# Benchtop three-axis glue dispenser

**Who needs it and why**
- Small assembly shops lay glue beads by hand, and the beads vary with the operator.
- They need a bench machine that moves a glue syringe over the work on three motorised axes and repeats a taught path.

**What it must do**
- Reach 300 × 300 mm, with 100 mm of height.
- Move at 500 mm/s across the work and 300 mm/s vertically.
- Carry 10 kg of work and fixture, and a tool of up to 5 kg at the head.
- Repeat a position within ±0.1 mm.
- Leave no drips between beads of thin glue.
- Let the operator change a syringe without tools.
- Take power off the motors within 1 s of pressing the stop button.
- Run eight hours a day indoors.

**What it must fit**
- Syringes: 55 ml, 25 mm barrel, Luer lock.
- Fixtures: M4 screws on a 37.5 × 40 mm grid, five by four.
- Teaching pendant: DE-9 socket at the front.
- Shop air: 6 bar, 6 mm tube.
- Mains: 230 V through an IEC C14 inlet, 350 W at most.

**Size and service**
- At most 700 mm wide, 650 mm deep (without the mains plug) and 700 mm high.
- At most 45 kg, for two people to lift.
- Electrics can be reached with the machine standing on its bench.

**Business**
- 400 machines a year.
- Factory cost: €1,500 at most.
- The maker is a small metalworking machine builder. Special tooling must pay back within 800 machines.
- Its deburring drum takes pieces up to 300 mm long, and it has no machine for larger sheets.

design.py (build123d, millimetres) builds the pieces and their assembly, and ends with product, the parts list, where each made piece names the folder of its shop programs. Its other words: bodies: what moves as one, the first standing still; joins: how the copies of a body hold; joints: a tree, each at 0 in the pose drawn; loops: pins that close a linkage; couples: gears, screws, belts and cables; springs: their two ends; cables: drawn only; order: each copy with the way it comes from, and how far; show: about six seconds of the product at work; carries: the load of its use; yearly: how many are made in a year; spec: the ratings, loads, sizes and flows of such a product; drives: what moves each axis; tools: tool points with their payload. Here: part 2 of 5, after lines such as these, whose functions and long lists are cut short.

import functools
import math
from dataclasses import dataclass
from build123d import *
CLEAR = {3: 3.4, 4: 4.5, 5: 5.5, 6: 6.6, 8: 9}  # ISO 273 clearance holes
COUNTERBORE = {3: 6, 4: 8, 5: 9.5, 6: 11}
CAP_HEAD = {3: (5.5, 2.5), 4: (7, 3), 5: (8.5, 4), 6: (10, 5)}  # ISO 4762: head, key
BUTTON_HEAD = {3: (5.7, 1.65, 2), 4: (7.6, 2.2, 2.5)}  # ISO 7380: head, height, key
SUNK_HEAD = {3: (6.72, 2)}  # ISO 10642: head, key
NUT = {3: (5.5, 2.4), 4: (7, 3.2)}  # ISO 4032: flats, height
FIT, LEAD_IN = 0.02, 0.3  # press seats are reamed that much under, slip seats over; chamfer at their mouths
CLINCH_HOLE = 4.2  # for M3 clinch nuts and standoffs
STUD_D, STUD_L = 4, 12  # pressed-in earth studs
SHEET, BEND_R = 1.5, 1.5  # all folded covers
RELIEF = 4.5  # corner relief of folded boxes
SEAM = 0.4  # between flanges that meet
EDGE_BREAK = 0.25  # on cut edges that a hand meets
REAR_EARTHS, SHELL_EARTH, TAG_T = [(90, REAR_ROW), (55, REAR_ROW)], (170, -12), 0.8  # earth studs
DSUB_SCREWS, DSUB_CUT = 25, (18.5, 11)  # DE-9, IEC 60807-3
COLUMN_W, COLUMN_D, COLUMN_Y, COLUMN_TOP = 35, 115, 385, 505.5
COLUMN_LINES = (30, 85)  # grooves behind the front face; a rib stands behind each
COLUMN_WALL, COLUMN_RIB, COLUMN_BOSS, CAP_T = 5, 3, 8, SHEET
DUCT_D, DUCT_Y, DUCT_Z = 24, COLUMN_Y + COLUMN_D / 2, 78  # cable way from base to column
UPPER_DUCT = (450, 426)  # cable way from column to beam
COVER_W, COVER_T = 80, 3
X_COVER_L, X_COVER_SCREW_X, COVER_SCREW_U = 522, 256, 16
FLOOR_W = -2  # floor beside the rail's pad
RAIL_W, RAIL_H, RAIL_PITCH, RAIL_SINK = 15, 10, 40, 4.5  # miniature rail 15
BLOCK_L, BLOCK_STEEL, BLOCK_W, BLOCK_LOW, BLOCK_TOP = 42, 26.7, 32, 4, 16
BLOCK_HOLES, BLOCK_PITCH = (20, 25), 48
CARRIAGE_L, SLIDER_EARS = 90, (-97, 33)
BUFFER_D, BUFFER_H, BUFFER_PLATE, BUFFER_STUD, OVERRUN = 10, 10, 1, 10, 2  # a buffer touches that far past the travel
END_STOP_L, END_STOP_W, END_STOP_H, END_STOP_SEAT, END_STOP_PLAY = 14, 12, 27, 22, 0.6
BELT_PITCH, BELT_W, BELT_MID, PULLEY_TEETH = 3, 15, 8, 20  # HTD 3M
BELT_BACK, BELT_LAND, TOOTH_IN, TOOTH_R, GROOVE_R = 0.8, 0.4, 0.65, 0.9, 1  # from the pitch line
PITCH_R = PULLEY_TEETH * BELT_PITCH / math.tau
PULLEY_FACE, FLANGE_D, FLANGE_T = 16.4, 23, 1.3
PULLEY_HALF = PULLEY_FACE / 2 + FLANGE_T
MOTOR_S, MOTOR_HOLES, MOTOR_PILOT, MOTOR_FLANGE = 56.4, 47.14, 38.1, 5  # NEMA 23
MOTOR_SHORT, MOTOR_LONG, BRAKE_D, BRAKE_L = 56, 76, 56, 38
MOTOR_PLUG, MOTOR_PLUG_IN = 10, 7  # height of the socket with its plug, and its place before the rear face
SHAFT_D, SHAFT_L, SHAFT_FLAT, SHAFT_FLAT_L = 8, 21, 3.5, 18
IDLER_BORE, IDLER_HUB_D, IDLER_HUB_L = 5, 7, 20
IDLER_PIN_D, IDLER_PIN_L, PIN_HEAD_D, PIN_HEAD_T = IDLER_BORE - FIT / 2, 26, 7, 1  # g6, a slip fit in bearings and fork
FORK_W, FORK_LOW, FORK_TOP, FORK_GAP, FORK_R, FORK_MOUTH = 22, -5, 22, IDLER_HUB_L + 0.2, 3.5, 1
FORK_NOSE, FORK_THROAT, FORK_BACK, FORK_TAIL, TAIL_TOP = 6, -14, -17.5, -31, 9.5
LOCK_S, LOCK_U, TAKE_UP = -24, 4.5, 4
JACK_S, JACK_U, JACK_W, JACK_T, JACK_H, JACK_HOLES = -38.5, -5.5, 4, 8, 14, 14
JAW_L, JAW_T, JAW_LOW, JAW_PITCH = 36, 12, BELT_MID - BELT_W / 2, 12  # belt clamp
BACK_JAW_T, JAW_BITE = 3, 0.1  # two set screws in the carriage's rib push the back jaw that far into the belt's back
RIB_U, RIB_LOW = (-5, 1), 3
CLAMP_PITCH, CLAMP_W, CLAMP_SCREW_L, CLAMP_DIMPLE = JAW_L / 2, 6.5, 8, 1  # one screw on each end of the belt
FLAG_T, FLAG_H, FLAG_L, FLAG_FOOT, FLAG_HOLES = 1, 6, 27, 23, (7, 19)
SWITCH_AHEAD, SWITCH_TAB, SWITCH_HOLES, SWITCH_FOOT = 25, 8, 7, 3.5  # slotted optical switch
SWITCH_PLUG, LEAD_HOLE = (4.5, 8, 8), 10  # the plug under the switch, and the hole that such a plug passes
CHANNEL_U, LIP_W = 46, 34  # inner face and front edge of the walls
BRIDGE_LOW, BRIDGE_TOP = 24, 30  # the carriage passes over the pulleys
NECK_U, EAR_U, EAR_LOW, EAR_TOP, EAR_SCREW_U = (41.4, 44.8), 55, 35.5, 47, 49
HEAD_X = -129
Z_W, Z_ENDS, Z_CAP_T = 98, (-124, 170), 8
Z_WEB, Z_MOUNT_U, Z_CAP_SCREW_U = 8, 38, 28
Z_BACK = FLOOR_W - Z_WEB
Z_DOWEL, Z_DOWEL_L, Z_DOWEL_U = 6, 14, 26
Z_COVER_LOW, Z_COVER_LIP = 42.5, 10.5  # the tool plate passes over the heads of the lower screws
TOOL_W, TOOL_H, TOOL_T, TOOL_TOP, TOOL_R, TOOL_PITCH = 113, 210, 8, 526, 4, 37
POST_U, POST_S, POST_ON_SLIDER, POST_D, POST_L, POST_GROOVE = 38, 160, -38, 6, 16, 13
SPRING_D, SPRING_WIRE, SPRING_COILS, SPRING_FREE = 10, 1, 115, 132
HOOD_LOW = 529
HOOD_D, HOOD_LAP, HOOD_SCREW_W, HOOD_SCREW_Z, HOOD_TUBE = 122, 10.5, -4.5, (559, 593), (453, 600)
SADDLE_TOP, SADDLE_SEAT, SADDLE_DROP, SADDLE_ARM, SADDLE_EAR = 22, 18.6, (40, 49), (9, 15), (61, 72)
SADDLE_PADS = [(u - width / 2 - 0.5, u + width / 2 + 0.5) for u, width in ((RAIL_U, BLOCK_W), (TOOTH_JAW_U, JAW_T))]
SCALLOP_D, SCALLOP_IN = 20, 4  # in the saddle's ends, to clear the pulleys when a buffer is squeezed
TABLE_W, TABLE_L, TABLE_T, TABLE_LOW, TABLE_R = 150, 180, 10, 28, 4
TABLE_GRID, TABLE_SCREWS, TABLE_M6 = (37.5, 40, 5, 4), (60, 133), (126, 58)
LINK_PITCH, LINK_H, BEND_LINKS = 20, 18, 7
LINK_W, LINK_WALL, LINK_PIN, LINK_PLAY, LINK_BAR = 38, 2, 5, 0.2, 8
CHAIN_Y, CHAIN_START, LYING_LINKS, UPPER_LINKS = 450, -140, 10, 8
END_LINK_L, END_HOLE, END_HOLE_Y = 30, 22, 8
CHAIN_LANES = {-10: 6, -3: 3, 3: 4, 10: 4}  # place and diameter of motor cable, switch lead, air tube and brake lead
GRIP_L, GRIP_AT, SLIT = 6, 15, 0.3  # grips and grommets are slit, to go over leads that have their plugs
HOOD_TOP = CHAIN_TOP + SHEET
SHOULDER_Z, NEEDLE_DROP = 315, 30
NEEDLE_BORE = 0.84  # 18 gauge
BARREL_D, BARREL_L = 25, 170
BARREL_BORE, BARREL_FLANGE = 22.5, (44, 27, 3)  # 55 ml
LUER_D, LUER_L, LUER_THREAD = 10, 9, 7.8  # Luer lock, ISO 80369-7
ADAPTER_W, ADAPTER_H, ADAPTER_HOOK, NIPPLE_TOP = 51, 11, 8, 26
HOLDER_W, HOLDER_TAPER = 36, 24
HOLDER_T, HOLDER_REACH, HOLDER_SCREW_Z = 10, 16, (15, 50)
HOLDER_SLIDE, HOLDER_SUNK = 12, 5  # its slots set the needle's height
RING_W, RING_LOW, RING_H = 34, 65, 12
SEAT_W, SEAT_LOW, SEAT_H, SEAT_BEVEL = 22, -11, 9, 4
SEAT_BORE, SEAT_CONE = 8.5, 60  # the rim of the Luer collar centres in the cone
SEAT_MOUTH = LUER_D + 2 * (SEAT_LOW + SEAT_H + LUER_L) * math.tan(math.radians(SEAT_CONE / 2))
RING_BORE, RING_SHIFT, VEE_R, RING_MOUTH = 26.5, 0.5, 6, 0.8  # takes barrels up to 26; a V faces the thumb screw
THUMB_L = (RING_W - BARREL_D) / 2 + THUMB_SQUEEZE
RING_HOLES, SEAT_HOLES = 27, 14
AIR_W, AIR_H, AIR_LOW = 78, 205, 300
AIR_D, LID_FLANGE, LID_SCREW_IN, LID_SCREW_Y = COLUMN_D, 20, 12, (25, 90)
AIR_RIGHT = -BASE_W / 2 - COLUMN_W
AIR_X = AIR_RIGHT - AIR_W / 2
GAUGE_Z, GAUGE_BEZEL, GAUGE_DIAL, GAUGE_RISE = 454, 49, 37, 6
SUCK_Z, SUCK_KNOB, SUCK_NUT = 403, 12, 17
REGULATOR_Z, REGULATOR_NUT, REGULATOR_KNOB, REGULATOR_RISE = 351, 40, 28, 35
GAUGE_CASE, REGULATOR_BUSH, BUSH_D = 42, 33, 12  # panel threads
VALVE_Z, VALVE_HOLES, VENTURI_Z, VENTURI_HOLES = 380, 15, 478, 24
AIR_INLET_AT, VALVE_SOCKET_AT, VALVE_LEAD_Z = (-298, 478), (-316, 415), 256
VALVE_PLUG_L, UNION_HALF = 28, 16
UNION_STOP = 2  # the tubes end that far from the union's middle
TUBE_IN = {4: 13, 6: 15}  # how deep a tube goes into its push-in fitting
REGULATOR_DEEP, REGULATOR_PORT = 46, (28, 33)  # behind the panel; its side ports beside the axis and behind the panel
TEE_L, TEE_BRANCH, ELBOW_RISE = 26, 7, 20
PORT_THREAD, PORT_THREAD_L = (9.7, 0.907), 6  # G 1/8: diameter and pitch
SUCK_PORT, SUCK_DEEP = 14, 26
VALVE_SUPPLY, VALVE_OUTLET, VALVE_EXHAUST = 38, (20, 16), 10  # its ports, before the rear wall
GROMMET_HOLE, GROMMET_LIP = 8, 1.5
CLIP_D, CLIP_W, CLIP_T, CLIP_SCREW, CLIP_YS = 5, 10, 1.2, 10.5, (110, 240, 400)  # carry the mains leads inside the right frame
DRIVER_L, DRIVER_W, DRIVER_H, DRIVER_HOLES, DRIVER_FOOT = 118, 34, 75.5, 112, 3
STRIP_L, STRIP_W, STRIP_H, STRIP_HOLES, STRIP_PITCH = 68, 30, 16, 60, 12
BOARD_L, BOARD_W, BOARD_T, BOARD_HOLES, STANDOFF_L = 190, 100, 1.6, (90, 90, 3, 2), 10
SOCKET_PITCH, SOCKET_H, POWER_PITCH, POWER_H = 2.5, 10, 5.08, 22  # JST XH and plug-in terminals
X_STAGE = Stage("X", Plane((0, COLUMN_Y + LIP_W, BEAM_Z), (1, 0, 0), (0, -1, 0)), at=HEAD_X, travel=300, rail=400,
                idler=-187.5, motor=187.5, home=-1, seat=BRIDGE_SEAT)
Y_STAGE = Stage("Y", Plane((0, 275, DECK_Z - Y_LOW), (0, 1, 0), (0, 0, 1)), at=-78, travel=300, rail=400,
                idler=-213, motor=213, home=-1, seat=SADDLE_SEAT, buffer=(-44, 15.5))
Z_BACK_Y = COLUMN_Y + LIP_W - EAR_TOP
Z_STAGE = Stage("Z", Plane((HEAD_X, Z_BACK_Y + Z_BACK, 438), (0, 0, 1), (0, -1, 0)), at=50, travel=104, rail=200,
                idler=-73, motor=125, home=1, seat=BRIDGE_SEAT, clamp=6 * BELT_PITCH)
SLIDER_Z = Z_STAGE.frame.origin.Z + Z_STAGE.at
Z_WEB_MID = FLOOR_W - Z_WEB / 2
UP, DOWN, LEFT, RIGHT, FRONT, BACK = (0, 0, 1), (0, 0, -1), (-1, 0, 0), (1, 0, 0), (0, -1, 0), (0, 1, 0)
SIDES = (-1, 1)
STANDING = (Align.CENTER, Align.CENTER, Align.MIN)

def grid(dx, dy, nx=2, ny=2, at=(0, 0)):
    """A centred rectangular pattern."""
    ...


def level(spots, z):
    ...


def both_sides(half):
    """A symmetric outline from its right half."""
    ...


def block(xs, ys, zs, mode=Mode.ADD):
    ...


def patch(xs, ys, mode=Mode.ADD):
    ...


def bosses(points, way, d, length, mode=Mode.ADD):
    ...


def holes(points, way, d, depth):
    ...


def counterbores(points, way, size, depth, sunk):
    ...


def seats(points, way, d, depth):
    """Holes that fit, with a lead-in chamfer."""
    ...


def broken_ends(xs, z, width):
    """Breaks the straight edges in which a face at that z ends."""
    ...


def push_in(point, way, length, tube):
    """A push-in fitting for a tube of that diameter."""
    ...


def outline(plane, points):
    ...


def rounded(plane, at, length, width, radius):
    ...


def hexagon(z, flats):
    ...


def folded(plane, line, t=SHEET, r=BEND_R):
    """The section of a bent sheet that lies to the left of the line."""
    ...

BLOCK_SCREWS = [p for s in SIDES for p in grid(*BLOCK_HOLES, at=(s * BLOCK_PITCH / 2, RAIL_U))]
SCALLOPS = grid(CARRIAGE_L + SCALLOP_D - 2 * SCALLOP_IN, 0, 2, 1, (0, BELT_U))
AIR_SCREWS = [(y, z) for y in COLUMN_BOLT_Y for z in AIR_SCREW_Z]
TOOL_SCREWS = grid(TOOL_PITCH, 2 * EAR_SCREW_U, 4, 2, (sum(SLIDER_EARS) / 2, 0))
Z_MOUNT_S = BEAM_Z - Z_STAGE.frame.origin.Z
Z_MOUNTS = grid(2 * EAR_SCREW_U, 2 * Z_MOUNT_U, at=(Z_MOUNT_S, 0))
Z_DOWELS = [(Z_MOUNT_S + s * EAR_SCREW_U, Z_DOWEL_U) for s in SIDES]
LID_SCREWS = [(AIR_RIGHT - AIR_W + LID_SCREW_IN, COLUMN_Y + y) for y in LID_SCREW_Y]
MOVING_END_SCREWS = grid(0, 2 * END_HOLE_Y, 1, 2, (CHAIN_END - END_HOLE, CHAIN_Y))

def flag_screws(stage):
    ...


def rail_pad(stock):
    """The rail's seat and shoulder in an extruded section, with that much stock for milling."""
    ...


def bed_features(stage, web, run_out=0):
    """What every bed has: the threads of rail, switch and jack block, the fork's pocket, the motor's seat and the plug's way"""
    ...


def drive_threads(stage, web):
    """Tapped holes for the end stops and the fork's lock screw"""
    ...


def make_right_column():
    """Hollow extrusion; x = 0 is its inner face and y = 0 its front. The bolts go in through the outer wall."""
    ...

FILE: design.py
def make_left_column():
    """It also carries the air box, and takes in the air tube and the valve's lead."""
    with BuildPart() as column:
        add(make_right_column())
        mirror(about=Plane.YZ, mode=Mode.REPLACE)
        holes([(-COLUMN_W, y - COLUMN_Y, z) for y, z in AIR_SCREWS], RIGHT, 4, COLUMN_WALL)
        holes([(-COLUMN_W, y - COLUMN_Y, z) for y, z in ((DUCT_Y, VALVE_LEAD_Z), UPPER_DUCT)], RIGHT, LEAD_HOLE, COLUMN_WALL)
    return column.part


def make_column_cap():
    """Covers a sawn end of a column."""
    with BuildPart() as cap:
        extrude(rounded(Plane.XY, (0, COLUMN_D / 2), COLUMN_W, COLUMN_D, 1.5), CAP_T)
        holes([(0, y, 0) for y in COLUMN_LINES], UP, CLEAR[3], CAP_T)
    return cap.part


def z_body_section(stock=0):
    with BuildSketch(Plane.YZ.offset(Z_ENDS[0])) as section:
        patch((-Z_W / 2, Z_W / 2), (Z_BACK, LIP_W))
        fillet(section.vertices(), 1)
        patch((-CHANNEL_U, CHANNEL_U), (FLOOR_W, LIP_W), Mode.SUBTRACT)
        rail_pad(stock)
    return section.sketch


def make_z_body():
    with BuildPart() as body:
        extrude(z_body_section(), Z_ENDS[1] - Z_ENDS[0])
        bed_features(Z_STAGE, Z_WEB)
        drive_threads(Z_STAGE, Z_WEB)
        holes(level(Z_MOUNTS, FLOOR_W), DOWN, CLEAR[5], Z_WEB)
        seats(level(Z_DOWELS, Z_BACK), UP, Z_DOWEL + FIT, Z_WEB)
        holes([(POST_S, POST_U, FLOOR_W)], DOWN, 4, Z_WEB)
        for end, way in zip(Z_ENDS, (RIGHT, LEFT)):
            holes([(end, side * Z_CAP_SCREW_U, Z_WEB_MID) for side in SIDES], way, 4, 11)
        for side in SIDES:
            holes([(z - Z_STAGE.frame.origin.Z, side * Z_W / 2, HOOD_SCREW_W) for z in HOOD_SCREW_Z], (0, -side, 0), 3, 6)
    return body.part


def make_z_cap():
    """End cap of the Z body; its tongue carries the cover."""
    tongue, step = COVER_W / 2 - SHEET - SEAM, Z_COVER_LOW - Z_COVER_LIP - SEAM
    with BuildPart() as cap:
        with BuildSketch() as blank:
            Polygon(*both_sides([(Z_W / 2, Z_BACK), (Z_W / 2, step), (tongue, step), (tongue - Z_COVER_LIP, Z_COVER_LOW)]), align=None)
            fillet(blank.vertices().filter_by(lambda v: abs(abs(v.X) - tongue) < 0.01), 6)
            fillet(blank.vertices().filter_by(lambda v: abs(v.X) > Z_W / 2 - 0.01), 1)
        extrude(amount=Z_CAP_T)
        holes([(side * Z_CAP_SCREW_U, Z_WEB_MID, 0) for side in SIDES], UP, CLEAR[4], Z_CAP_T)
        holes([(side * COVER_SCREW_U, Z_COVER_LOW, Z_CAP_T / 2) for side in SIDES], FRONT, 3, 8)
    return cap.part


Z_COVER_SCREWS = [(end + way * Z_CAP_T / 2, side * COVER_SCREW_U) for end, way in zip(Z_ENDS, SIDES) for side in SIDES]


def make_z_cover():
    """A channel folded from sheet."""
    line = both_sides([(COVER_W / 2, -Z_COVER_LIP), (COVER_W / 2, SHEET)])
    with BuildPart() as cover:
        extrude(folded(Plane.YZ.offset(Z_ENDS[0] - Z_CAP_T), line), Z_ENDS[1] - Z_ENDS[0] + 2 * Z_CAP_T, dir=RIGHT)
        chamfer(cover.edges().filter_by(Axis.X).group_by(Axis.Z)[0], EDGE_BREAK)
        broken_ends((Z_ENDS[0] - Z_CAP_T, Z_ENDS[1] + Z_CAP_T), SHEET, COVER_W)
        holes(level(Z_COVER_SCREWS, 0), UP, CLEAR[3], SHEET)
    return cover.part


def make_motor_hood():
    """Folded over the Z motor; it takes the chain's moving end. The origin is the middle of its top front edge."""
    half, low = Z_W / 2 + SHEET, HOOD_LOW - HOOD_TOP
    with BuildPart() as hood:
        extrude(folded(Plane.XZ.offset(HOOD_LAP), [(half, low), (half, 0), (-half, 0), (-half, low)]), HOOD_LAP + HOOD_D, dir=BACK)
        block((-half, half), (-HOOD_LAP, SEAM), (-RELIEF, 0), Mode.SUBTRACT)
        block((-half, half), (HOOD_D - RELIEF, HOOD_D), (-RELIEF, 0), Mode.SUBTRACT)
        extrude(folded(Plane.YZ, [(HOOD_D, low), (HOOD_D, 0), (HOOD_D - RELIEF, 0)]), half - RELIEF, both=True)
        block((SEAM - Z_W / 2, Z_W / 2 - SEAM), (HOOD_D - SHEET, HOOD_D), (low, -RELIEF))
        window = [CHAIN_Y - Z_BACK_Y + side * (LINK_W / 2 + 1) for side in SIDES]
        block((half - 2 * RELIEF, half), window, (-LINK_H - RELIEF, 0), Mode.SUBTRACT)
        holes([(-half, Z_BACK - HOOD_SCREW_W, z - HOOD_TOP) for z in HOOD_SCREW_Z], RIGHT, CLEAR[3], 2 * half)
        holes([(x - HEAD_X, y - Z_BACK_Y, 0) for x, y in MOVING_END_SCREWS], DOWN, CLEAR[3], SHEET)
        holes([(-half, HOOD_TUBE[0] - Z_BACK_Y, HOOD_TUBE[1] - HOOD_TOP)], RIGHT, GROMMET_HOLE, SHEET)
    return hood.part


# ---------------------------------------------------------------- carriages

def carriage_features(stage, top):
    """Holes for the ball blocks, the belt clamp, the flag and the buffers"""
    counterbores(level(BLOCK_SCREWS + stage.jaw_holes(), top), DOWN, 3, top - BLOCK_TOP, top - stage.seat)
    holes([(s, RIB_U[0], CLAMP_W) for s in stage.clamp_screws()], BACK, 3, RIB_U[1] - RIB_U[0])
    holes(flag_screws(stage), (-stage.home, 0, 0), 3, 7)
    for at, way in stage.buffers():
        holes([at], -way, 4, BUFFER_STUD + 2)


def saddle_section(stock=0):
    """With that much stock on the blocks' seat and the ears, which are milled parallel."""
    with BuildSketch(Plane.YZ.offset(-CARRIAGE_L / 2)) as section:
        patch((-SADDLE_DROP[1], SADDLE_DROP[1]), (BLOCK_TOP, SADDLE_TOP))
        patch(RIB_U, (RIB_LOW, BLOCK_TOP))
        for pad in SADDLE_PADS:
            patch(pad, (BLOCK_TOP - stock, SADDLE_TOP))
        for side in SIDES:
            patch([side * u for u in SADDLE_DROP], (SADDLE_ARM[0], SADDLE_TOP))
            patch((side * SADDLE_DROP[0], side * SADDLE_EAR[1]), SADDLE_ARM)
            patch([side * u for u in SADDLE_EAR], (SADDLE_ARM[0], TABLE_LOW + stock))
    return section.sketch


def make_saddle():
    """Reaches under both edges of the Y cover to carry the table"""
    with BuildPart() as saddle:
        extrude(saddle_section(), CARRIAGE_L)
        carriage_features(Y_STAGE, SADDLE_TOP)
        holes(level(SCALLOPS, BLOCK_TOP), UP, SCALLOP_D, SADDLE_TOP - BLOCK_TOP)
        holes(level(grid(*TABLE_SCREWS), TABLE_LOW), DOWN, 5, 12)
    return saddle.part


def make_table():
    with BuildPart() as table:
        extrude(rounded(Plane.XY, (0, 0), TABLE_L, TABLE_W, TABLE_R), TABLE_T)
        chamfer(table.edges().filter_by(Plane.XY), EDGE_BREAK)
        holes(level(grid(*TABLE_GRID), 0), UP, 4, TABLE_T)
        holes(level(grid(*TABLE_M6), 0), UP, 6, TABLE_T)
        counterbores(level(grid(*TABLE_SCREWS), TABLE_T), DOWN, 5, TABLE_T, 5.5)
        chamfer(table.faces().sort_by(Axis.Z)[-1].inner_wires().edges(), EDGE_BREAK)
    return table.part


def carriage_section(stock=0):
    """With that much stock on the blocks' seat and the ears, which are milled parallel."""
    with BuildSketch(Plane.YZ.offset(CARRIAGE_L / 2)) as section:
        patch((-NECK_U[1], NECK_U[1]), (BRIDGE_LOW, BRIDGE_TOP))
        patch((-NECK_U[1], RIB_U[0]), (BLOCK_TOP - stock, BRIDGE_LOW))
        patch(RIB_U, (RIB_LOW, BRIDGE_LOW))
        for side in SIDES:
            patch([side * u for u in NECK_U], (BRIDGE_LOW, EAR_TOP))
            patch((side * NECK_U[0], side * EAR_U), (EAR_LOW, EAR_TOP + stock))
    return section.sketch


def make_x_carriage():
    """Its ears pass through the slots above and below the X cover"""
    with BuildPart() as carriage:
        extrude(carriage_section(), -CARRIAGE_L)
        carriage_features(X_STAGE, BRIDGE_TOP)
        holes([(-u, s - Z_MOUNT_S, EAR_TOP) for s, u in Z_MOUNTS], DOWN, 5, EAR_TOP - EAR_LOW)
        seats([(-u, s - Z_MOUNT_S, EAR_TOP) for s, u in Z_DOWELS], DOWN, Z_DOWEL - FIT, EAR_TOP - EAR_LOW)
    return carriage.part


def make_z_slider():
    """Cut from the same extrusion as the X carriage; its ears reach down past the lower cap"""
    with BuildPart() as slider:
        extrude(carriage_section(), SLIDER_EARS[0] - CARRIAGE_L / 2)
        block((SLIDER_EARS[0], -CARRIAGE_L / 2), (-EAR_U, EAR_U), (RIB_LOW, EAR_LOW), Mode.SUBTRACT)
        block((SLIDER_EARS[1], CARRIAGE_L / 2), (-EAR_U, EAR_U), (BRIDGE_TOP, EAR_TOP), Mode.SUBTRACT)
        carriage_features(Z_STAGE, BRIDGE_TOP)
        holes(level(TOOL_SCREWS, EAR_TOP), DOWN, 5, EAR_TOP - EAR_LOW)
        holes([(POST_ON_SLIDER, POST_U, BRIDGE_TOP)], DOWN, 4, BRIDGE_TOP - BRIDGE_LOW)
    return slider.part


def make_tool_plate():
    """The origin is the middle of the slider's ball blocks, with x upward."""
    with BuildPart() as plate:
        extrude(rounded(Plane.XY, (TOOL_TOP - TOOL_H / 2 - SLIDER_Z, 0), TOOL_H, TOOL_W, TOOL_R), TOOL_T)
        chamfer(plate.edges().filter_by(Plane.XY), EDGE_BREAK)
        counterbores(level(TOOL_SCREWS, TOOL_T), DOWN, 5, TOOL_T, 5)
        chamfer(plate.faces().sort_by(Axis.Z)[-1].inner_wires().edges(), EDGE_BREAK)
        holes([(SHOULDER_Z + z - SLIDER_Z, 0, 0) for z in HOLDER_SCREW_Z], UP, 4, TOOL_T)
    return plate.part


# ---------------------------------------------------------------- small pieces of the drives

def fork_profile():
    with BuildSketch(Plane.XZ) as profile:
        patch((FORK_TAIL, FORK_NOSE), (FORK_LOW, FORK_TOP))
        with Locations((0, BELT_MID)):
            RectangleRounded(-2 * FORK_THROAT, FORK_GAP, FORK_R, mode=Mode.SUBTRACT)
        chamfer(profile.vertices().group_by(Axis.X)[-1].sort_by(Axis.Y)[1:3], FORK_MOUTH)
    return profile.sketch


def make_idler_fork():
    """Holds the idler's pin, whose head is caught between fork and bed; the jack screw draws it back and a screw in its slot locks it"""
    with BuildPart() as fork:
        extrude(fork_profile(), FORK_W / 2, both=True)
        block((FORK_TAIL, FORK_BACK), (-FORK_W / 2, FORK_W / 2), (TAIL_TOP, FORK_TOP), Mode.SUBTRACT)
        with BuildSketch(Plane.XY.offset(FORK_LOW)):
            with Locations((LOCK_S, LOCK_U)):
                SlotCenterToCenter(TAKE_UP, CLEAR[4])
        extrude(amount=TAIL_TOP - FORK_LOW, mode=Mode.SUBTRACT)
        holes([(0, 0, FORK_LOW)], UP, IDLER_BORE, FORK_TOP - FORK_LOW)
        holes([(0, 0, FORK_LOW)], UP, COUNTERBORE[4], PIN_HEAD_T + 0.1)
        holes([(FORK_TAIL, JACK_U, JACK_W)], RIGHT, 4, 13)
    return fork.part


def make_jack_block():
    """Takes the head of the screw that tightens the belt"""
    with BuildPart() as jack:
        Box(JACK_T, FORK_W, JACK_H, align=STANDING)
        holes(level(grid(0, JACK_HOLES, 1, 2), 0), UP, CLEAR[3], JACK_H)
        holes([(-JACK_T / 2, 0, JACK_W - FLOOR_W)], RIGHT, CLEAR[4], JACK_T)
    return jack.part


def make_end_stop():
    """Takes a buffer's blow of 1 kN, if the loaded carriage overruns at full speed"""
    with BuildPart() as stop:
        extrude(rounded(Plane.XY, (0, 0), END_STOP_L, END_STOP_W, 2), END_STOP_H)
        counterbores([(0, 0, END_STOP_H)], DOWN, 5, END_STOP_H, END_STOP_H - END_STOP_SEAT)
    return stop.part


def toothed_jaw(top):
    with BuildPart() as piece:
        with BuildSketch():
            Rectangle(JAW_L, JAW_T)
            with Locations(*grid(BELT_PITCH, 0, JAW_L // BELT_PITCH, 1, (0, -JAW_T / 2))):  # grooves for HTD 3M
                SlotCenterToCenter(2 * (TOOTH_IN - BELT_LAND), 2 * GROOVE_R, rotation=90, mode=Mode.SUBTRACT)
        extrude(amount=top - JAW_LOW)
        holes(level(grid(JAW_PITCH, 0, 3, 1), top - JAW_LOW), DOWN, 3, 11)
    return piece.part


def make_back_jaw():
    """Presses the belt's ends into the toothed jaw; the clamp screws' tips stand in its dimples"""
    with BuildPart() as plate:
        Box(JAW_L, BACK_JAW_T, BELT_W, align=STANDING)
        holes(level(grid(CLAMP_PITCH, 0, 2, 1, (0, -BACK_JAW_T / 2)), CLAMP_W - JAW_LOW), BACK, 3, CLAMP_DIMPLE)
    return plate.part


def make_saddle_jaw():
    """Grips the Y belt's teeth"""
    return toothed_jaw(BLOCK_TOP)


def make_carriage_jaw():
    """Grips the teeth of the X or the Z belt"""
    return toothed_jaw(BRIDGE_LOW)


def make_flag():
    """Blade for the home switch; it points to -x"""
    with BuildPart() as flag:
        extrude(folded(Plane.XY, [(-FLAG_L, -FLAG_T / 2), (0, -FLAG_T / 2), (0, FLAG_FOOT)], FLAG_T, FLAG_T), FLAG_H / 2, both=True)
        holes([(0, u, 0) for u in FLAG_HOLES], LEFT, CLEAR[3], FLAG_T)
    return flag.part


SPRING_LOW = Z_STAGE.at + POST_ON_SLIDER + POST_D / 2
SPRING_FITTED = POST_S - POST_D / 2 - SPRING_LOW


def make_balance_spring():
    """Tension spring of 6 to 19 N."""
    return ring(SPRING_D, SPRING_D - 2 * SPRING_WIRE, SPRING_FITTED)


# ---------------------------------------------------------------- syringe holder

def make_holder_plate():
    """Its back is z = 0, and y rises from the barrel's shoulder."""
    with BuildPart() as plate:
        extrude(outline(Plane.XY, both_sides([(SEAT_W / 2, SEAT_LOW), (HOLDER_W / 2, HOLDER_TAPER), (HOLDER_W / 2, RING_LOW + RING_H)])), HOLDER_T)
        for width, depth in ((COUNTERBORE[4], HOLDER_SUNK), (CLEAR[4], HOLDER_T)):
            with BuildSketch(Plane.XY.offset(HOLDER_T)):
                with Locations(*[(0, z) for z in HOLDER_SCREW_Z]):
                    SlotCenterToCenter(HOLDER_SLIDE, width, rotation=90)
            extrude(amount=-depth, mode=Mode.SUBTRACT)
        counterbores(level(RING_SCREWS + SEAT_SCREWS, 0), UP, 3, HOLDER_T, 4)
    return plate.part


RING_SCREWS = grid(RING_HOLES, 0, 2, 1, (0, RING_LOW + RING_H / 2))
SEAT_SCREWS = grid(SEAT_HOLES, 0, 2, 1, (0, SEAT_LOW + SEAT_H / 2))


def collar(width, height, pitch):
    """A round block about the syringe's axis, with a flat back that is screwed to the holder plate."""
    with BuildPart() as piece:
        with BuildSketch():
            Circle(width / 2)
            patch((-width / 2, width / 2), (0, HOLDER_REACH))
            patch((-width / 2, width / 2), (HOLDER_REACH, width), Mode.SUBTRACT)
        extrude(amount=height)
        holes([(side * pitch / 2, HOLDER_REACH, height / 2) for side in SIDES], FRONT, 3, 7.5)
    return piece.part


def ring_bore():
    """A round bore with two flats at right angles, on which the barrel lies"""
    with BuildSketch() as bore:
        with Locations((-RING_SHIFT, 0)):
            Circle(RING_BORE / 2)
        with PolarLocations(BARREL_D / 2, 2, -45, 180):
            Rectangle(RING_W, RING_W, align=(Align.MIN, Align.CENTER), mode=Mode.SUBTRACT)
        fillet(bore.edges().filter_by(GeomType.LINE).vertices(), VEE_R)
    return bore.sketch


def make_clamp_ring():
    with BuildPart() as clamp:
        add(collar(RING_W, RING_H, RING_HOLES))
        extrude(ring_bore(), RING_H, mode=Mode.SUBTRACT)
        chamfer(clamp.faces().sort_by(Axis.Z)[-1].inner_wires()[0].edges(), RING_MOUTH)
        holes([(-RING_W / 2, 0, RING_H / 2)], RIGHT, 4, RING_W / 2)
    return clamp.part


def make_nose_seat():
    with BuildPart() as seat:
        add(collar(SEAT_W, SEAT_H, SEAT_HOLES))
        chamfer(seat.faces().sort_by(Axis.Z)[0].edges().sort_by(Axis.Y)[:-1], SEAT_BEVEL)
        with Locations((0, 0, SEAT_H)):
            CounterSinkHole(SEAT_BORE / 2, SEAT_MOUTH / 2, counter_sink_angle=SEAT_CONE)
    return seat.part


# ---------------------------------------------------------------- air box and board

def make_air_box():
    """A tray that lies against the column; the origin is its lower front corner there."""
    def inside(x, y, z):
        return x - AIR_RIGHT, y - COLUMN_Y, z - AIR_LOW

    with BuildPart() as box:
        extrude(folded(Plane.XY.offset(RELIEF), [(-AIR_W, 0), (0, 0), (0, AIR_D), (-AIR_W, AIR_D)]), AIR_H - 2 * RELIEF, dir=UP)
        extrude(folded(Plane.XZ.offset(-RELIEF), [(-AIR_W, 0), (0, 0), (0, AIR_H), (-AIR_W, AIR_H)]), AIR_D - 2 * RELIEF, dir=BACK)
        for y in (0, AIR_D - SHEET):
            block((-AIR_W, -RELIEF), (y, y + SHEET), (SHEET + SEAM, AIR_H - SHEET - SEAM))
        for z in (0, AIR_H - SHEET):  # under a hand's weight the top comes to rest on front and rear
            block((-AIR_W, -RELIEF), (0, AIR_D), (z, z + SHEET))
        for z, d in ((GAUGE_Z, GAUGE_CASE), (SUCK_Z, BUSH_D), (REGULATOR_Z, REGULATOR_BUSH)):
            holes([inside(AIR_X, COLUMN_Y, z)], BACK, d + 0.5, SHEET)
        holes([inside(*p, AIR_LOW) for p in (AIR_INLET_AT, VALVE_SOCKET_AT)], UP, BUSH_D + 0.5, SHEET)
        holes([inside(*p, AIR_LOW) for p in LID_SCREWS], UP, CLEAR[3], AIR_H)
        holes([inside(AIR_RIGHT, y, z) for y, z in AIR_SCREWS], LEFT, CLEAR[4], SHEET)
        holes([inside(AIR_RIGHT, *UPPER_DUCT)], LEFT, LEAD_HOLE + 4, SHEET)
        holes([inside(x, COLUMN_Y + AIR_D, z) for x, z in AIR_REAR_SCREWS], FRONT, CLEAR[3], SHEET)
    return box.part


AIR_REAR_SCREWS = grid(VALVE_HOLES, 0, 2, 1, (AIR_X, VALVE_Z)) + grid(VENTURI_HOLES, 0, 2, 1, (AIR_X, VENTURI_Z))


def make_air_box_lid():
    """Closes the box's left side"""
    line = [(LID_FLANGE, AIR_H - SHEET), (0, AIR_H - SHEET), (0, SHEET), (LID_FLANGE, SHEET)]
    with BuildPart() as lid:
        extrude(folded(Plane.XZ.offset(-SHEET - SEAM), line), AIR_D - 2 * (SHEET + SEAM), dir=BACK)
        holes([(LID_SCREW_IN, y, 0) for y in LID_SCREW_Y], UP, CLINCH_HOLE, AIR_H)
    return lid.part


def make_controller_board():
    """Motion controller with the stop relays"""
    with BuildPart() as board:
        Box(BOARD_L, BOARD_W, BOARD_T, align=STANDING)
        holes(level(grid(*BOARD_HOLES), 0), UP, 3.2, BOARD_T)
    return board.part


# ---------------------------------------------------------------- bought: fasteners

def ring(outer, inner, height):
    with BuildPart() as piece:
        Cylinder(outer / 2, height, align=STANDING)
        Hole(inner / 2)
    return piece.part


def turned(points):
    """A solid of revolution from its (radius, z) outline."""
    with BuildPart() as piece:
        revolve(outline(Plane.XZ, points), Axis.Z)
    return piece.part


@functools.cache
def make_cap_screw(d, length):
    head, key = CAP_HEAD[d]
    with BuildPart() as screw:
        Cylinder(head / 2, d, align=STANDING)
        bosses([(0, 0, 0)], DOWN, d, length)
        ends = screw.edges().filter_by(GeomType.CIRCLE).sort_by(Axis.Z)
        chamfer([ends[0], ends[-1]], d / 10)
        extrude(hexagon(d, key), -0.55 * d, mode=Mode.SUBTRACT)
    return screw.part


@functools.cache
def make_button_screw(d, length):
    head, high, key = BUTTON_HEAD[d]
    with BuildPart() as screw:
        with BuildSketch(Plane.XZ):
            with BuildLine():
                Polyline((0.65 * key, high), (0, high), (0, -length), (0.4 * d, -length), (d / 2, d / 10 - length), (d / 2, 0), (head / 2, 0), (head / 2, 0.3))
                RadiusArc((head / 2, 0.3), (0.65 * key, high), -0.6 * head)
            make_face()
        revolve(axis=Axis.Z)
        extrude(hexagon(high, key), -0.7 * high, mode=Mode.SUBTRACT)
    return screw.part


def make_hex_screw(d, length):
    with BuildPart() as screw:
        extrude(hexagon(0, NUT[d][0]), 0.7 * d)
        bosses([(0, 0, 0)], DOWN, d, length)
        chamfer(screw.edges().sort_by(Axis.Z)[0], d / 10)
    return screw.part


def make_countersunk_screw(d, length):
    head, key = SUNK_HEAD[d]
    with BuildPart() as screw:
        add(turned([(0, -length), (0.4 * d, -length), (d / 2, d / 10 - length), (d / 2, (d - head) / 2), (head / 2, 0), (0, 0)]))
        extrude(hexagon(0, key), -0.4 * d, mode=Mode.SUBTRACT)
    return screw.part


def make_set_screw(length=4):
    with BuildPart() as screw:
        bosses([(0, 0, 0)], DOWN, 3, length)
        extrude(hexagon(0, 1.5), -2, mode=Mode.SUBTRACT)
    return screw.part


def make_thumb_screw():
    with BuildPart() as screw:
        Cylinder(5, 3, align=STANDING)
        with PolarLocations(5.1, 20):
            Cylinder(0.4, 3, align=STANDING, mode=Mode.SUBTRACT)
        bosses([(0, 0, 0)], DOWN, 4, THUMB_L)
    return screw.part


def make_nut(d, flats, height):
    with BuildPart() as nut:
        extrude(hexagon(0, flats), height)
        Hole(d / 2)
    return nut.part


def make_lock_nut(d):
    with BuildPart() as nut:
        add(make_nut(d, *NUT[d]))
        add(ring(NUT[d][0] - 0.5, d, d + 1))
    return nut.part


def make_clinch_nut():
    return turned([(1.5, -0.9), (CLINCH_HOLE / 2, -0.9), (CLINCH_HOLE / 2, 0), (3.15, 0), (3.15, 1.5), (1.5, 1.5)])


def make_standoff():
    return ring(CLINCH_HOLE, 3, STANDOFF_L)


def make_earth_stud():
    with BuildPart() as stud:
        Cylinder(STUD_D / 2, STUD_L, align=STANDING)
    return stud.part


def make_idler_pin():
    with BuildPart() as pin:
        Cylinder(IDLER_PIN_D / 2, IDLER_PIN_L, align=STANDING)
        chamfer(pin.edges().sort_by(Axis.Z)[-1], 0.8)
        Cylinder(PIN_HEAD_D / 2, PIN_HEAD_T, align=STANDING)
    return pin.part


def make_dowel(d, length):
    with BuildPart() as pin:
        Cylinder(d / 2, length, align=STANDING)
        chamfer(pin.edges().filter_by(GeomType.CIRCLE), 0.4)
    return pin.part

def make_spring_post():
    with BuildPart() as post:
        add(turned([(0, -6), (2, -6), (2, 0), (POST_D / 2, 0), (POST_D / 2, POST_GROOVE - 1), (2, POST_GROOVE), (POST_D / 2, POST_GROOVE + 1), (POST_D / 2, POST_L), (0, POST_L)]))
        extrude(hexagon(POST_L, 2.5), -2, mode=Mode.SUBTRACT)
    return post.part


def make_grommet(wall, hole=GROMMET_HOLE):
    r, t = hole / 2, GROMMET_LIP
    with BuildPart() as grommet:
        add(turned([(r - t, t), (r - t, -wall - t), (r + t, -wall - t), (r + t, -wall), (r, -wall), (r, 0), (r + t, 0), (r + t, t)]))
        block((0, hole), (-SLIT / 2, SLIT / 2), (-wall - t, t), Mode.SUBTRACT)
    return grommet.part


def make_chain_grip():
    """Rubber comb between an end link's cheeks, pushed over the laid cables and the tube."""
    with BuildPart() as grip:
        Box(GRIP_L, LINK_W - 2 * LINK_WALL, LINK_H - 2 * LINK_WALL)
        for lane, d in CHAIN_LANES.items():
            holes([(-GRIP_L / 2, lane, 0)], RIGHT, d, GRIP_L)
            block((-GRIP_L, GRIP_L), (lane - SLIT / 2, lane + SLIT / 2), (-LINK_H, 0), Mode.SUBTRACT)
    return grip.part


def make_p_clip():
    r = CLIP_D / 2 + CLIP_T
    with BuildPart() as clip:
        with BuildSketch(Plane.XZ):
            patch((0, CLIP_SCREW + CLIP_W / 2), (0, 2 * CLIP_T))
            with Locations((0, r)):
                Circle(r)
                Circle(CLIP_D / 2, mode=Mode.SUBTRACT)
        extrude(amount=CLIP_W / 2, both=True)
        fillet(clip.edges().filter_by(Axis.Z).group_by(Axis.X)[-1], 4)
        holes([(CLIP_SCREW, 0, 0)], UP, 4.4, 2 * CLIP_T)
    return clip.part


# ---------------------------------------------------------------- bought: guides and drives

def rail_section(play):
    r = RAIL_W / 2 + play
    return outline(Plane.YZ, both_sides([(r, 0), (r, 4.5), (r - 1.2, 5.8), (r - 1.2, 6.8), (r, 8), (r, RAIL_H + play)]))


def make_rail(length):
    with BuildPart() as rail:
        extrude(rail_section(0), length / 2, both=True)
        with Locations((0, 0, RAIL_H)), GridLocations(RAIL_PITCH, 1, round(length / RAIL_PITCH), 1):
            CounterBoreHole(1.75, 3, RAIL_SINK)
    return rail.part


def make_ball_block():
    with BuildPart() as carriage:
        block((-BLOCK_STEEL / 2, BLOCK_STEEL / 2), (-BLOCK_W / 2, BLOCK_W / 2), (BLOCK_LOW, BLOCK_TOP))
        block((-BLOCK_L / 2, BLOCK_L / 2), (0.5 - BLOCK_W / 2, BLOCK_W / 2 - 0.5), (BLOCK_LOW, BLOCK_TOP - 0.6))  # end caps and wipers
        extrude(rail_section(0.03), BLOCK_L / 2, both=True, mode=Mode.SUBTRACT)
        holes(level(grid(*BLOCK_HOLES), BLOCK_TOP), DOWN, 3, 4)
    return carriage.part


def make_buffer():
    with BuildPart() as buffer:
        bosses([(0, 0, BUFFER_PLATE)], UP, BUFFER_D, BUFFER_H - BUFFER_PLATE)
        fillet(buffer.edges().sort_by(Axis.Z)[-1], 1)
    return buffer.part


def make_buffer_stud():
    with BuildPart() as stud:
        Cylinder(BUFFER_D / 2, BUFFER_PLATE, align=STANDING)
        bosses([(0, 0, 0)], DOWN, 4, BUFFER_STUD)
    return stud.part


def make_motor(length, brake=0):
    """NEMA 23 stepper with its face on z = 0 and its keyed socket toward +x; the brake sits on its rear."""
    with BuildPart() as motor:
        block((-MOTOR_S / 2, MOTOR_S / 2), (-MOTOR_S / 2, MOTOR_S / 2), (-length, 0))
        chamfer(motor.edges().filter_by(Axis.Z), 4)
        with BuildSketch(Plane.XY.offset(-length)):  # room for the screws
            with GridLocations(MOTOR_HOLES + 10, MOTOR_HOLES + 10, 2, 2):
                RectangleRounded(19.6, 19.6, 4.8)
        extrude(amount=length - MOTOR_FLANGE, mode=Mode.SUBTRACT)
        holes(level(grid(MOTOR_HOLES, MOTOR_HOLES), 0), DOWN, 5.1, MOTOR_FLANGE)
        Cylinder(MOTOR_PILOT / 2, 1.6, align=STANDING)
        chamfer(motor.edges().sort_by(Axis.Z)[-1], 0.3)
        holes([(0, 0, 1.6)], DOWN, SHAFT_D + 0.1, 1.6 + MOTOR_SHORT - 5)
        holes([(0, 0, -10)], DOWN, 30.4, 32)
        if brake:
            bosses([(0, 0, -length)], DOWN, BRAKE_D, brake)
        for rear in {length, length + brake}:
            block((MOTOR_S / 2 - 3, MOTOR_S / 2 + MOTOR_PLUG), (-8, 8), (MOTOR_PLUG_IN - rear - 5, MOTOR_PLUG_IN - rear + 5))
    return motor.part


def make_motor_rotor():
    with BuildPart() as rotor:
        bosses([(0, 0, SHAFT_L)], DOWN, SHAFT_D, SHAFT_L + MOTOR_SHORT - 6)
        chamfer(rotor.edges().sort_by(Axis.Z)[-1], 0.4)
        bosses([(0, 0, -10.1)], DOWN, 30, 31.8)
        block((SHAFT_FLAT, SHAFT_D), (-SHAFT_D, SHAFT_D), (SHAFT_L - SHAFT_FLAT_L, SHAFT_L), Mode.SUBTRACT)
    return rotor.part


def toothed_wheel():
    with BuildPart() as wheel:
        with BuildSketch():
            Circle(PITCH_R - BELT_LAND)
            with PolarLocations(PITCH_R - TOOTH_IN, PULLEY_TEETH):
                Circle(GROOVE_R, mode=Mode.SUBTRACT)
        extrude(amount=PULLEY_FACE / 2, both=True)
        for side in SIDES:
            bosses([(0, 0, side * PULLEY_FACE / 2)], (0, 0, side), FLANGE_D, FLANGE_T)
    return wheel.part


def make_pulley():
    """Without a hub: the set screws lie between the teeth, where a key reaches them with the motor in place."""
    with BuildPart() as pulley:
        add(toothed_wheel())
        Hole(SHAFT_D / 2)
        for way in (RIGHT, BACK):
            holes([(0, 0, 0)], way, 3, PITCH_R)
    return pulley.part


def make_idler():
    """Sold with its two ball bearings in; their outer rings are drawn with the wheel, and their inner rings with the hub"""
    with BuildPart() as idler:
        add(toothed_wheel())
        Hole(IDLER_HUB_D / 2 + 0.05)
        with Locations(*[(0, 0, side * (PULLEY_HALF - 2.5)) for side in SIDES]):
            Cylinder(IDLER_HUB_D / 2 + 1, 2, mode=Mode.SUBTRACT)
    return idler.part


def make_idler_hub():
    with BuildPart() as hub:
        Cylinder(IDLER_HUB_D / 2, IDLER_HUB_L)
        with Locations(*[(0, 0, side * (PULLEY_HALF - 2.5)) for side in SIDES]):
            Cylinder(IDLER_HUB_D / 2 + 0.99, 1.98)  # the rows of balls
        Hole(IDLER_BORE / 2)
    return hub.part


def make_belt(stage):
    """Cut from the roll, with its ends butted between the jaws; the idler's axis is the origin."""
    span, half_turn, r = stage.motor - stage.idler, math.pi * PITCH_R, PITCH_R - TOOTH_IN
    teeth = []
    for k in range(round((span + half_turn) / BELT_PITCH)):
        along = stage.phase + k * BELT_PITCH
        turn = max(along - span, 0) / PITCH_R
        x, y = min(along, span) + r * math.sin(turn), -r * math.cos(turn)
        teeth += [(x, y), (span - x, -y)]
    with BuildPart() as belt:
        with BuildSketch(Plane.XY.offset(-BELT_W / 2)):
            with Locations((span / 2, 0)):
                SlotCenterToCenter(span, 2 * (PITCH_R + BELT_BACK))
                SlotCenterToCenter(span, 2 * (PITCH_R - BELT_LAND), mode=Mode.SUBTRACT)
            with Locations(*teeth):
                Circle(TOOTH_R)
        extrude(amount=BELT_W)
    return belt.part


def make_home_switch():
    """Slotted optical switch with its keyed plug underneath; its tab points to +x."""
    with BuildPart() as switch:
        Box(7, 13.6, 21.5, align=STANDING)
        Box(*SWITCH_PLUG, align=(Align.CENTER, Align.CENTER, Align.MAX))
        block((-4, 4), (-2.5, 2.5), (13, 22), Mode.SUBTRACT)
        block((0, SWITCH_TAB + 4), (-6.8, 6.8), (0, SWITCH_FOOT))
        holes(level(grid(0, SWITCH_HOLES, 1, 2, (SWITCH_TAB, 0)), 0), UP, CLEAR[3], SWITCH_FOOT)
    return switch.part


def chain_link(eyes, pins):
    """Outer cheeks with eyes at x = 0, inner cheeks with pins one pitch on. An end link has a plate in place of one pair."""
    r, outer = LINK_H / 2, LINK_W / 2 - LINK_WALL / 2
    inner, reach = outer - LINK_WALL - LINK_PLAY, LINK_PITCH - r - SEAM
    with BuildPart() as link:
        for side in SIDES:
            with BuildSketch(Plane.XZ.offset(side * outer)):
                patch((0 if eyes else LINK_PITCH - END_LINK_L, reach if pins else END_LINK_L), (-r, r))
                if eyes:
                    Circle(r)
                    Circle((LINK_PIN + LINK_PLAY) / 2, mode=Mode.SUBTRACT)
            extrude(amount=LINK_WALL / 2, both=True)
            if pins:
                with BuildSketch(Plane.XZ.offset(side * inner)):
                    patch((LINK_PITCH - reach, LINK_PITCH), (-r, r))
                    with Locations((LINK_PITCH, 0)):
                        Circle(r)
                extrude(amount=LINK_WALL / 2, both=True)
                block((LINK_PITCH - reach, reach), (-side * inner, -side * outer), (-r, r))
                bosses([(LINK_PITCH, -side * inner, 0)], (0, -side, 0), LINK_PIN, LINK_W / 2 - inner)
        if eyes and pins:
            with Locations(*[(LINK_PITCH / 2, 0, side * (r - LINK_WALL / 2)) for side in SIDES]):
                Box(LINK_BAR, 2 * inner + LINK_WALL, LINK_WALL)
        else:
            plate = (r + SEAM, END_LINK_L) if eyes else (LINK_PITCH - END_LINK_L, reach)
            block(plate, (-outer, outer), (-r, LINK_WALL - r))
            holes([(END_HOLE if eyes else LINK_PITCH - END_HOLE, side * END_HOLE_Y, -r) for side in SIDES], UP, CLEAR[3], LINK_WALL)
    return link.part


def make_chain_link():
    return chain_link(eyes=True, pins=True)


def make_fixed_end_link():
    return chain_link(eyes=False, pins=True)


def make_moving_end_link():
    return chain_link(eyes=True, pins=False)


# ---------------------------------------------------------------- bought: syringe and air parts

def make_barrel():
    r, bore = BARREL_D / 2, BARREL_BORE / 2
    with BuildPart() as barrel:
        add(turned([(1, -LUER_L), (2, -LUER_L), (2.24, -1), (LUER_THREAD / 2, -1), (LUER_THREAD / 2, -LUER_L), (LUER_D / 2, -LUER_L), (LUER_D / 2, 0),
                    (r - 2.5, 0), (r, 2.5), (r, BARREL_L), (bore, BARREL_L), (bore, 4), (1, 1)]))  # 6% Luer cone in its collar
        with BuildSketch(Plane.XY.offset(BARREL_L)):
            Ellipse(BARREL_FLANGE[0] / 2, BARREL_FLANGE[1] / 2)
            Circle(bore, mode=Mode.SUBTRACT)
        extrude(amount=-BARREL_FLANGE[2])
    return barrel.part


def make_piston():
    """Wiper piston on top of the glue"""
    r = BARREL_BORE / 2 + 0.04  # its lips press on the bore
    return turned([(0, 0), (r, 3), (r, 5), (r - 0.6, 6), (r - 0.6, 14), (r, 15), (r, 17), (r - 1.5, 17), (r - 1.5, 4.5), (0, 1.5)])


def make_needle():
    hub, bore = LUER_THREAD / 2, NEEDLE_BORE / 2
    return turned([(2.18, -3), (hub, -3), (hub, -13), (2.2, -16), (0.75, -25), (0.6, -NEEDLE_DROP), (bore, -NEEDLE_DROP), (bore, -24), (2, -12), (2, -LUER_L)])


def make_adapter():
    """Quarter-turn cap; z = 0 is the barrel's top."""
    half, flange = ADAPTER_W / 2, BARREL_FLANGE[0] / 2 + SEAM
    with BuildPart() as adapter:
        with BuildSketch(Plane.XZ) as section:
            Polygon((0, 0), (flange, 0), (flange, -BARREL_FLANGE[2]), (17, -BARREL_FLANGE[2]), (17, -ADAPTER_HOOK), (half, -ADAPTER_HOOK),
                    (half, ADAPTER_H - 4), (5, ADAPTER_H), (0, ADAPTER_H), align=None)
            fillet(section.vertices().group_by(Axis.X)[-1], 3.5)
        revolve(axis=Axis.Z)
        extrude(outline(Plane.XY, both_sides([(7, -14), (half + 1, -6), (half + 1, 6), (7, 14)])), ADAPTER_H, both=True, mode=Mode.INTERSECT)
        add(turned([(0, -10), (10.4, -10), (11, -9), (11, -7.3), (9.6, -7.3), (9.6, -4.7), (11, -4.7), (11, 1), (5, 1), (5, ADAPTER_H),
                    (3.2, ADAPTER_H + 3), (3.2, NIPPLE_TOP), (0, NIPPLE_TOP)]))  # plug with the O-ring's groove, and the nipple
        Hole(1.25)
        holes([(0, 0, NIPPLE_TOP)], DOWN, 4, 8)
    return adapter.part


def make_o_ring():
    with BuildPart() as seal:
        Torus(10.5, 1)
    return seal.part


def make_coupler():
    """Twist coupler between the machine's tube and the adapter's, ribbed for the fingers."""
    with BuildPart() as coupler:
        add(turned([(2, -15), (4, -15), (6, -12), (6, -3), (5, -2), (5, 0), (6.5, 1), (6.5, 11), (4, 15), (2, 15)]))
        with PolarLocations(6.4, 10, 18):
            Cylinder(1, 30, mode=Mode.SUBTRACT)
    return coupler.part


def make_gauge_case():
    r, dial = GAUGE_BEZEL / 2, GAUGE_DIAL / 2
    with BuildPart() as case:
        add(turned([(0, -24), (GAUGE_CASE / 2, -24), (GAUGE_CASE / 2, 0), (r, 0), (r, GAUGE_RISE), (dial, GAUGE_RISE), (dial, 1), (0, 1)]))
        fillet(case.edges().group_by(Axis.Z)[-1].sort_by(SortBy.LENGTH)[-1], 4)
        bosses([(0, 0, 1)], UP, 2, 3)  # the pointer's arbor
        bosses([(0, 0, -24)], DOWN, 11, 15)
        push_in((0, 0, -33), RIGHT, 13, 4)
    return case.part


def make_gauge_dial():
    with BuildPart() as dial:
        bosses([(0, 0, 1)], UP, GAUGE_DIAL, 1)
        Hole(1)
        with Locations(*level(grid(16, 0, 2, 1), 2)):  # the heads of its two screws
            Cylinder(1.5, 0.8, align=STANDING)
            with Locations((0, 0, 0.8)):
                Box(0.5, 3, 0.8, mode=Mode.SUBTRACT)
        for count, length in ((21, 2), (11, 4)):
            with Locations((0, 0, 2)), PolarLocations(GAUGE_DIAL / 2 - 1.5 - length / 2, count, -45, 270, endpoint=True):
                Box(length, 0.6, 0.6, mode=Mode.SUBTRACT)
    return dial.part


def make_gauge_pointer():
    with BuildPart() as pointer:
        with BuildSketch(Plane.XY.offset(3)):
            Polygon((-7, -1.4), (14, -0.3), (14, 0.3), (-7, 1.4), align=None, rotation=225)
            Circle(2.2)
            Circle(1, mode=Mode.SUBTRACT)
        extrude(amount=1)
    return pointer.part


def make_gauge_window():
    with BuildPart() as window:
        bosses([(0, 0, GAUGE_RISE - 1.5)], UP, GAUGE_DIAL, 1)
    return window.part


def fluted(d, low, high, bore, bore_top, flutes):
    """A knob or a ring nut with flutes for the fingers."""
    with BuildPart() as knob:
        bosses([(0, 0, low)], UP, d, high - low)
        fillet(knob.edges().sort_by(Axis.Z)[-1], 1.5)
        with Locations((0, 0, low)), PolarLocations(d / 2 + 0.4, flutes, 180 / flutes):
            Cylinder(0.9, high - low, align=STANDING, mode=Mode.SUBTRACT)
        holes([(0, 0, low)], UP, bore, bore_top - low)
    return knob.part


def make_regulator():
    """Inlet thread at the rear, outlet at the left and gauge port at the right; z = 0 is the panel's face."""
    aside, behind = REGULATOR_PORT
    with BuildPart() as body:
        extrude(rounded(Plane.XY.offset(-REGULATOR_DEEP), (0, 0), 40, 40, 5), REGULATOR_DEEP - SHEET)
        bosses([(0, 0, -SHEET)], UP, REGULATOR_BUSH, SHEET + 7)
        bosses([(0, 0, 7)], UP, 20, 20)
        holes([(0, 0, -REGULATOR_DEEP)], UP, PORT_THREAD[0], PORT_THREAD_L + 1)
        for side, tube in zip(SIDES, (6, 4)):
            bosses([(side * 20, 0, -behind)], (side, 0, 0), tube + 4, 13)
            push_in((side * aside, 0, -behind), BACK, ELBOW_RISE, tube)
    return body.part


def make_supply_tee():
    """In the regulator's inlet: its branch gives the suck-back valve line pressure, whatever the regulator is set to"""
    with BuildPart() as tee:
        extrude(hexagon(0, 13), -2)
        bosses([(0, 0, 0)], UP, PORT_THREAD[0], PORT_THREAD_L)
        push_in((0, 0, -TEE_BRANCH), BACK, ELBOW_RISE, 4)
        push_in((0, 0, 0), DOWN, TEE_L, 6)
        holes([(0, 0, PORT_THREAD_L)], DOWN, 4, TEE_L)
        holes([(0, 0, -TEE_BRANCH)], BACK, 2.5, ELBOW_RISE)
    return tee.part


def make_suck_back_valve():
    """Needle valve that feeds the venturi: in at the rear, out at the left."""
    with BuildPart() as valve:
        block((-8, 8), (-8, 8), (-SUCK_DEEP, -SHEET))
        bosses([(0, 0, -SHEET)], UP, BUSH_D, SHEET + 6)
        bosses([(0, 0, 6)], UP, 5, 8)
        push_in((0, 0, -SUCK_PORT), LEFT, TUBE_IN[4], 4)
        push_in((0, 0, -SUCK_DEEP), DOWN, TUBE_IN[4], 4)
    return valve.part


def make_solenoid_valve():
    """Direct-acting three-port valve with its back on y = 0: supply in front, outlet at the right, exhaust on top"""
    with BuildPart() as valve:
        block((-11, 11), (-30, 0), (-12, 16))
        extrude(rounded(Plane.XY.offset(16), (0, -16), 22, 28, 4), 34)
        block((-17, -11), (-23, -9), (28, 42))
        bosses([(0, -30, 0)], FRONT, 10, 13)
        push_in((0, -VALVE_SUPPLY, 0), UP, ELBOW_RISE, 6)
        bosses([(11, -VALVE_OUTLET[1], 0)], RIGHT, 8, 14)
        push_in((VALVE_OUTLET[0], -VALVE_OUTLET[1], 0), UP, ELBOW_RISE, 4)
        push_in((0, -VALVE_EXHAUST, 50), UP, TUBE_IN[4], 4)
        holes([(side * VALVE_HOLES / 2, 0, 0) for side in SIDES], FRONT, 3, 8)
    return valve.part


def make_venturi():
    """Vacuum ejector with its silencer"""
    with BuildPart() as venturi:
        block((-17, 17), (-20, 0), (-8, 8))
        push_in((0, -20, 0), FRONT, TUBE_IN[4], 4)
        push_in((0, -VALVE_EXHAUST, -8), DOWN, TUBE_IN[4], 4)
        bosses([(-17, -10, 0)], LEFT, 11, 13)
        holes([(side * VENTURI_HOLES / 2, 0, 0) for side in SIDES], FRONT, 3, 8)
    return venturi.part


def make_air_inlet():
    """Bulkhead union for 6 mm tube; z = 0 is the panel's outside."""
    with BuildPart() as union:
        extrude(hexagon(0, 15), 11)
        bosses([(0, 0, UNION_HALF)], DOWN, BUSH_D, 2 * UNION_HALF)
        holes([(0, 0, UNION_HALF)], DOWN, 4, 2 * UNION_HALF)
        for side in SIDES:
            holes([(0, 0, side * UNION_HALF)], (0, 0, -side), 6, UNION_HALF - UNION_STOP)
    return union.part


def make_valve_socket():
    return turned([(0, -12), (BUSH_D / 2, -12), (BUSH_D / 2, 0), (7.5, 0), (7.5, 2), (BUSH_D / 2, 2), (BUSH_D / 2, 8), (0, 8)])


def make_valve_plug():
    return turned([(0, 8), (BUSH_D / 2, 8), (BUSH_D / 2, 2.5), (7.5, 2.5), (7.5, 12), (6.2, 13), (6.2, 22), (4.5, VALVE_PLUG_L), (0, VALVE_PLUG_L)])


# ---------------------------------------------------------------- bought: electrics

def dsub_face(z, grow):
    with BuildSketch(Plane.XY.offset(z)) as face:
        Polygon(*both_sides([(7 + grow, -3.6 - grow), (8.2 + grow, 3.6 + grow)]), align=None)
        fillet(face.vertices(), 2 + grow)
    return face.sketch


def make_dsub_shell():
    """DE-9 socket behind its panel; z = 0 is the panel's outside."""
    with BuildPart() as shell:
        extrude(rounded(Plane.XY.offset(-SHEET), (0, 0), 30.8, 12.5, 1), -1)
        extrude(dsub_face(-7, 0.4), 11.5)
        extrude(dsub_face(-7, 0), 11.5, mode=Mode.SUBTRACT)
        bosses(level(grid(DSUB_SCREWS, 0, 2, 1), -SHEET), DOWN, 5.4, 4.5)
        holes(level(grid(DSUB_SCREWS, 0, 2, 1), -SHEET), DOWN, 3, 4.5)
    return shell.part


def make_dsub_insert():
    with BuildPart() as insert:
        extrude(dsub_face(-9, 0), 13.7)
        holes(level(grid(2.77, 0, 5, 1, (0, 1.42)) + grid(2.77, 0, 4, 1, (0, -1.42)), 4.7), DOWN, 1.2, 5)
    return insert.part


def make_jack_post():
    with BuildPart() as post:
        extrude(hexagon(0, 4.8), 4.8)
        bosses([(0, 0, 0)], DOWN, 3, 6)
        holes([(0, 0, 4.8)], DOWN, 2.8, 4)
    return post.part


def make_driver():
    """Stepper driver on edge; its plugs for signals, supply and motor are on top"""
    with BuildPart() as driver:
        Box(DRIVER_W, DRIVER_L, DRIVER_FOOT, align=STANDING)
        Box(DRIVER_W, DRIVER_L - 16, DRIVER_H - 10, align=STANDING)
        with Locations((DRIVER_W / 2, 0, DRIVER_FOOT)), GridLocations(1, 8, 1, 12):
            Box(16, 5, DRIVER_H, align=STANDING, mode=Mode.SUBTRACT)
        for ys in ((-46, -16), (5, 15), (20, 42)):
            block((-6, 6), ys, (DRIVER_H - 10, DRIVER_H))
        holes(level(grid(0, DRIVER_HOLES, 1, 2), 0), UP, CLEAR[3], DRIVER_FOOT)
    return driver.part


def make_terminal_strip():
    """Shares the switched 24 V among the drivers"""
    with BuildPart() as strip:
        Box(STRIP_L, STRIP_W, DRIVER_FOOT, align=STANDING)
        Box(4 * STRIP_PITCH, STRIP_W, STRIP_H - 6, align=STANDING)
        with GridLocations(STRIP_PITCH, 1, 5, 1):
            Box(1.6, STRIP_W, STRIP_H, align=STANDING)
        bosses(level(grid(STRIP_PITCH, STRIP_W / 2, 4, 2), STRIP_H - 6), UP, 7, 3)
        holes(level(grid(STRIP_HOLES, 0, 2, 1), 0), UP, CLEAR[3], DRIVER_FOOT)
    return strip.part


def make_earth_tag():
    with BuildPart() as tag:
        with BuildSketch():
            Circle(4)
            patch((0, 9), (-2, 2))
            Circle(2.15, mode=Mode.SUBTRACT)
        extrude(amount=TAG_T)
        block((8, 16), (-2.2, 2.2), (0, 4))
    return tag.part


def make_socket(poles):
    """Keyed JST XH header with its plug."""
    length = (poles - 1) * SOCKET_PITCH
    with BuildPart() as socket:
        block((-length / 2 - 2.45, length / 2 + 2.45), (-3.4, 2.35), (0, 7))
        block((-length / 2 - 1.6, length / 2 + 1.6), (-2.5, 1.5), (7, SOCKET_H))
    return socket.part


def make_power_socket():
    """Keyed two-pole header with its screw plug."""
    with BuildPart() as socket:
        Box(8.6, 2 * POWER_PITCH + 2, 12, align=STANDING)
        block((-6, 6), (-POWER_PITCH, POWER_PITCH), (12, POWER_H))
    return socket.part
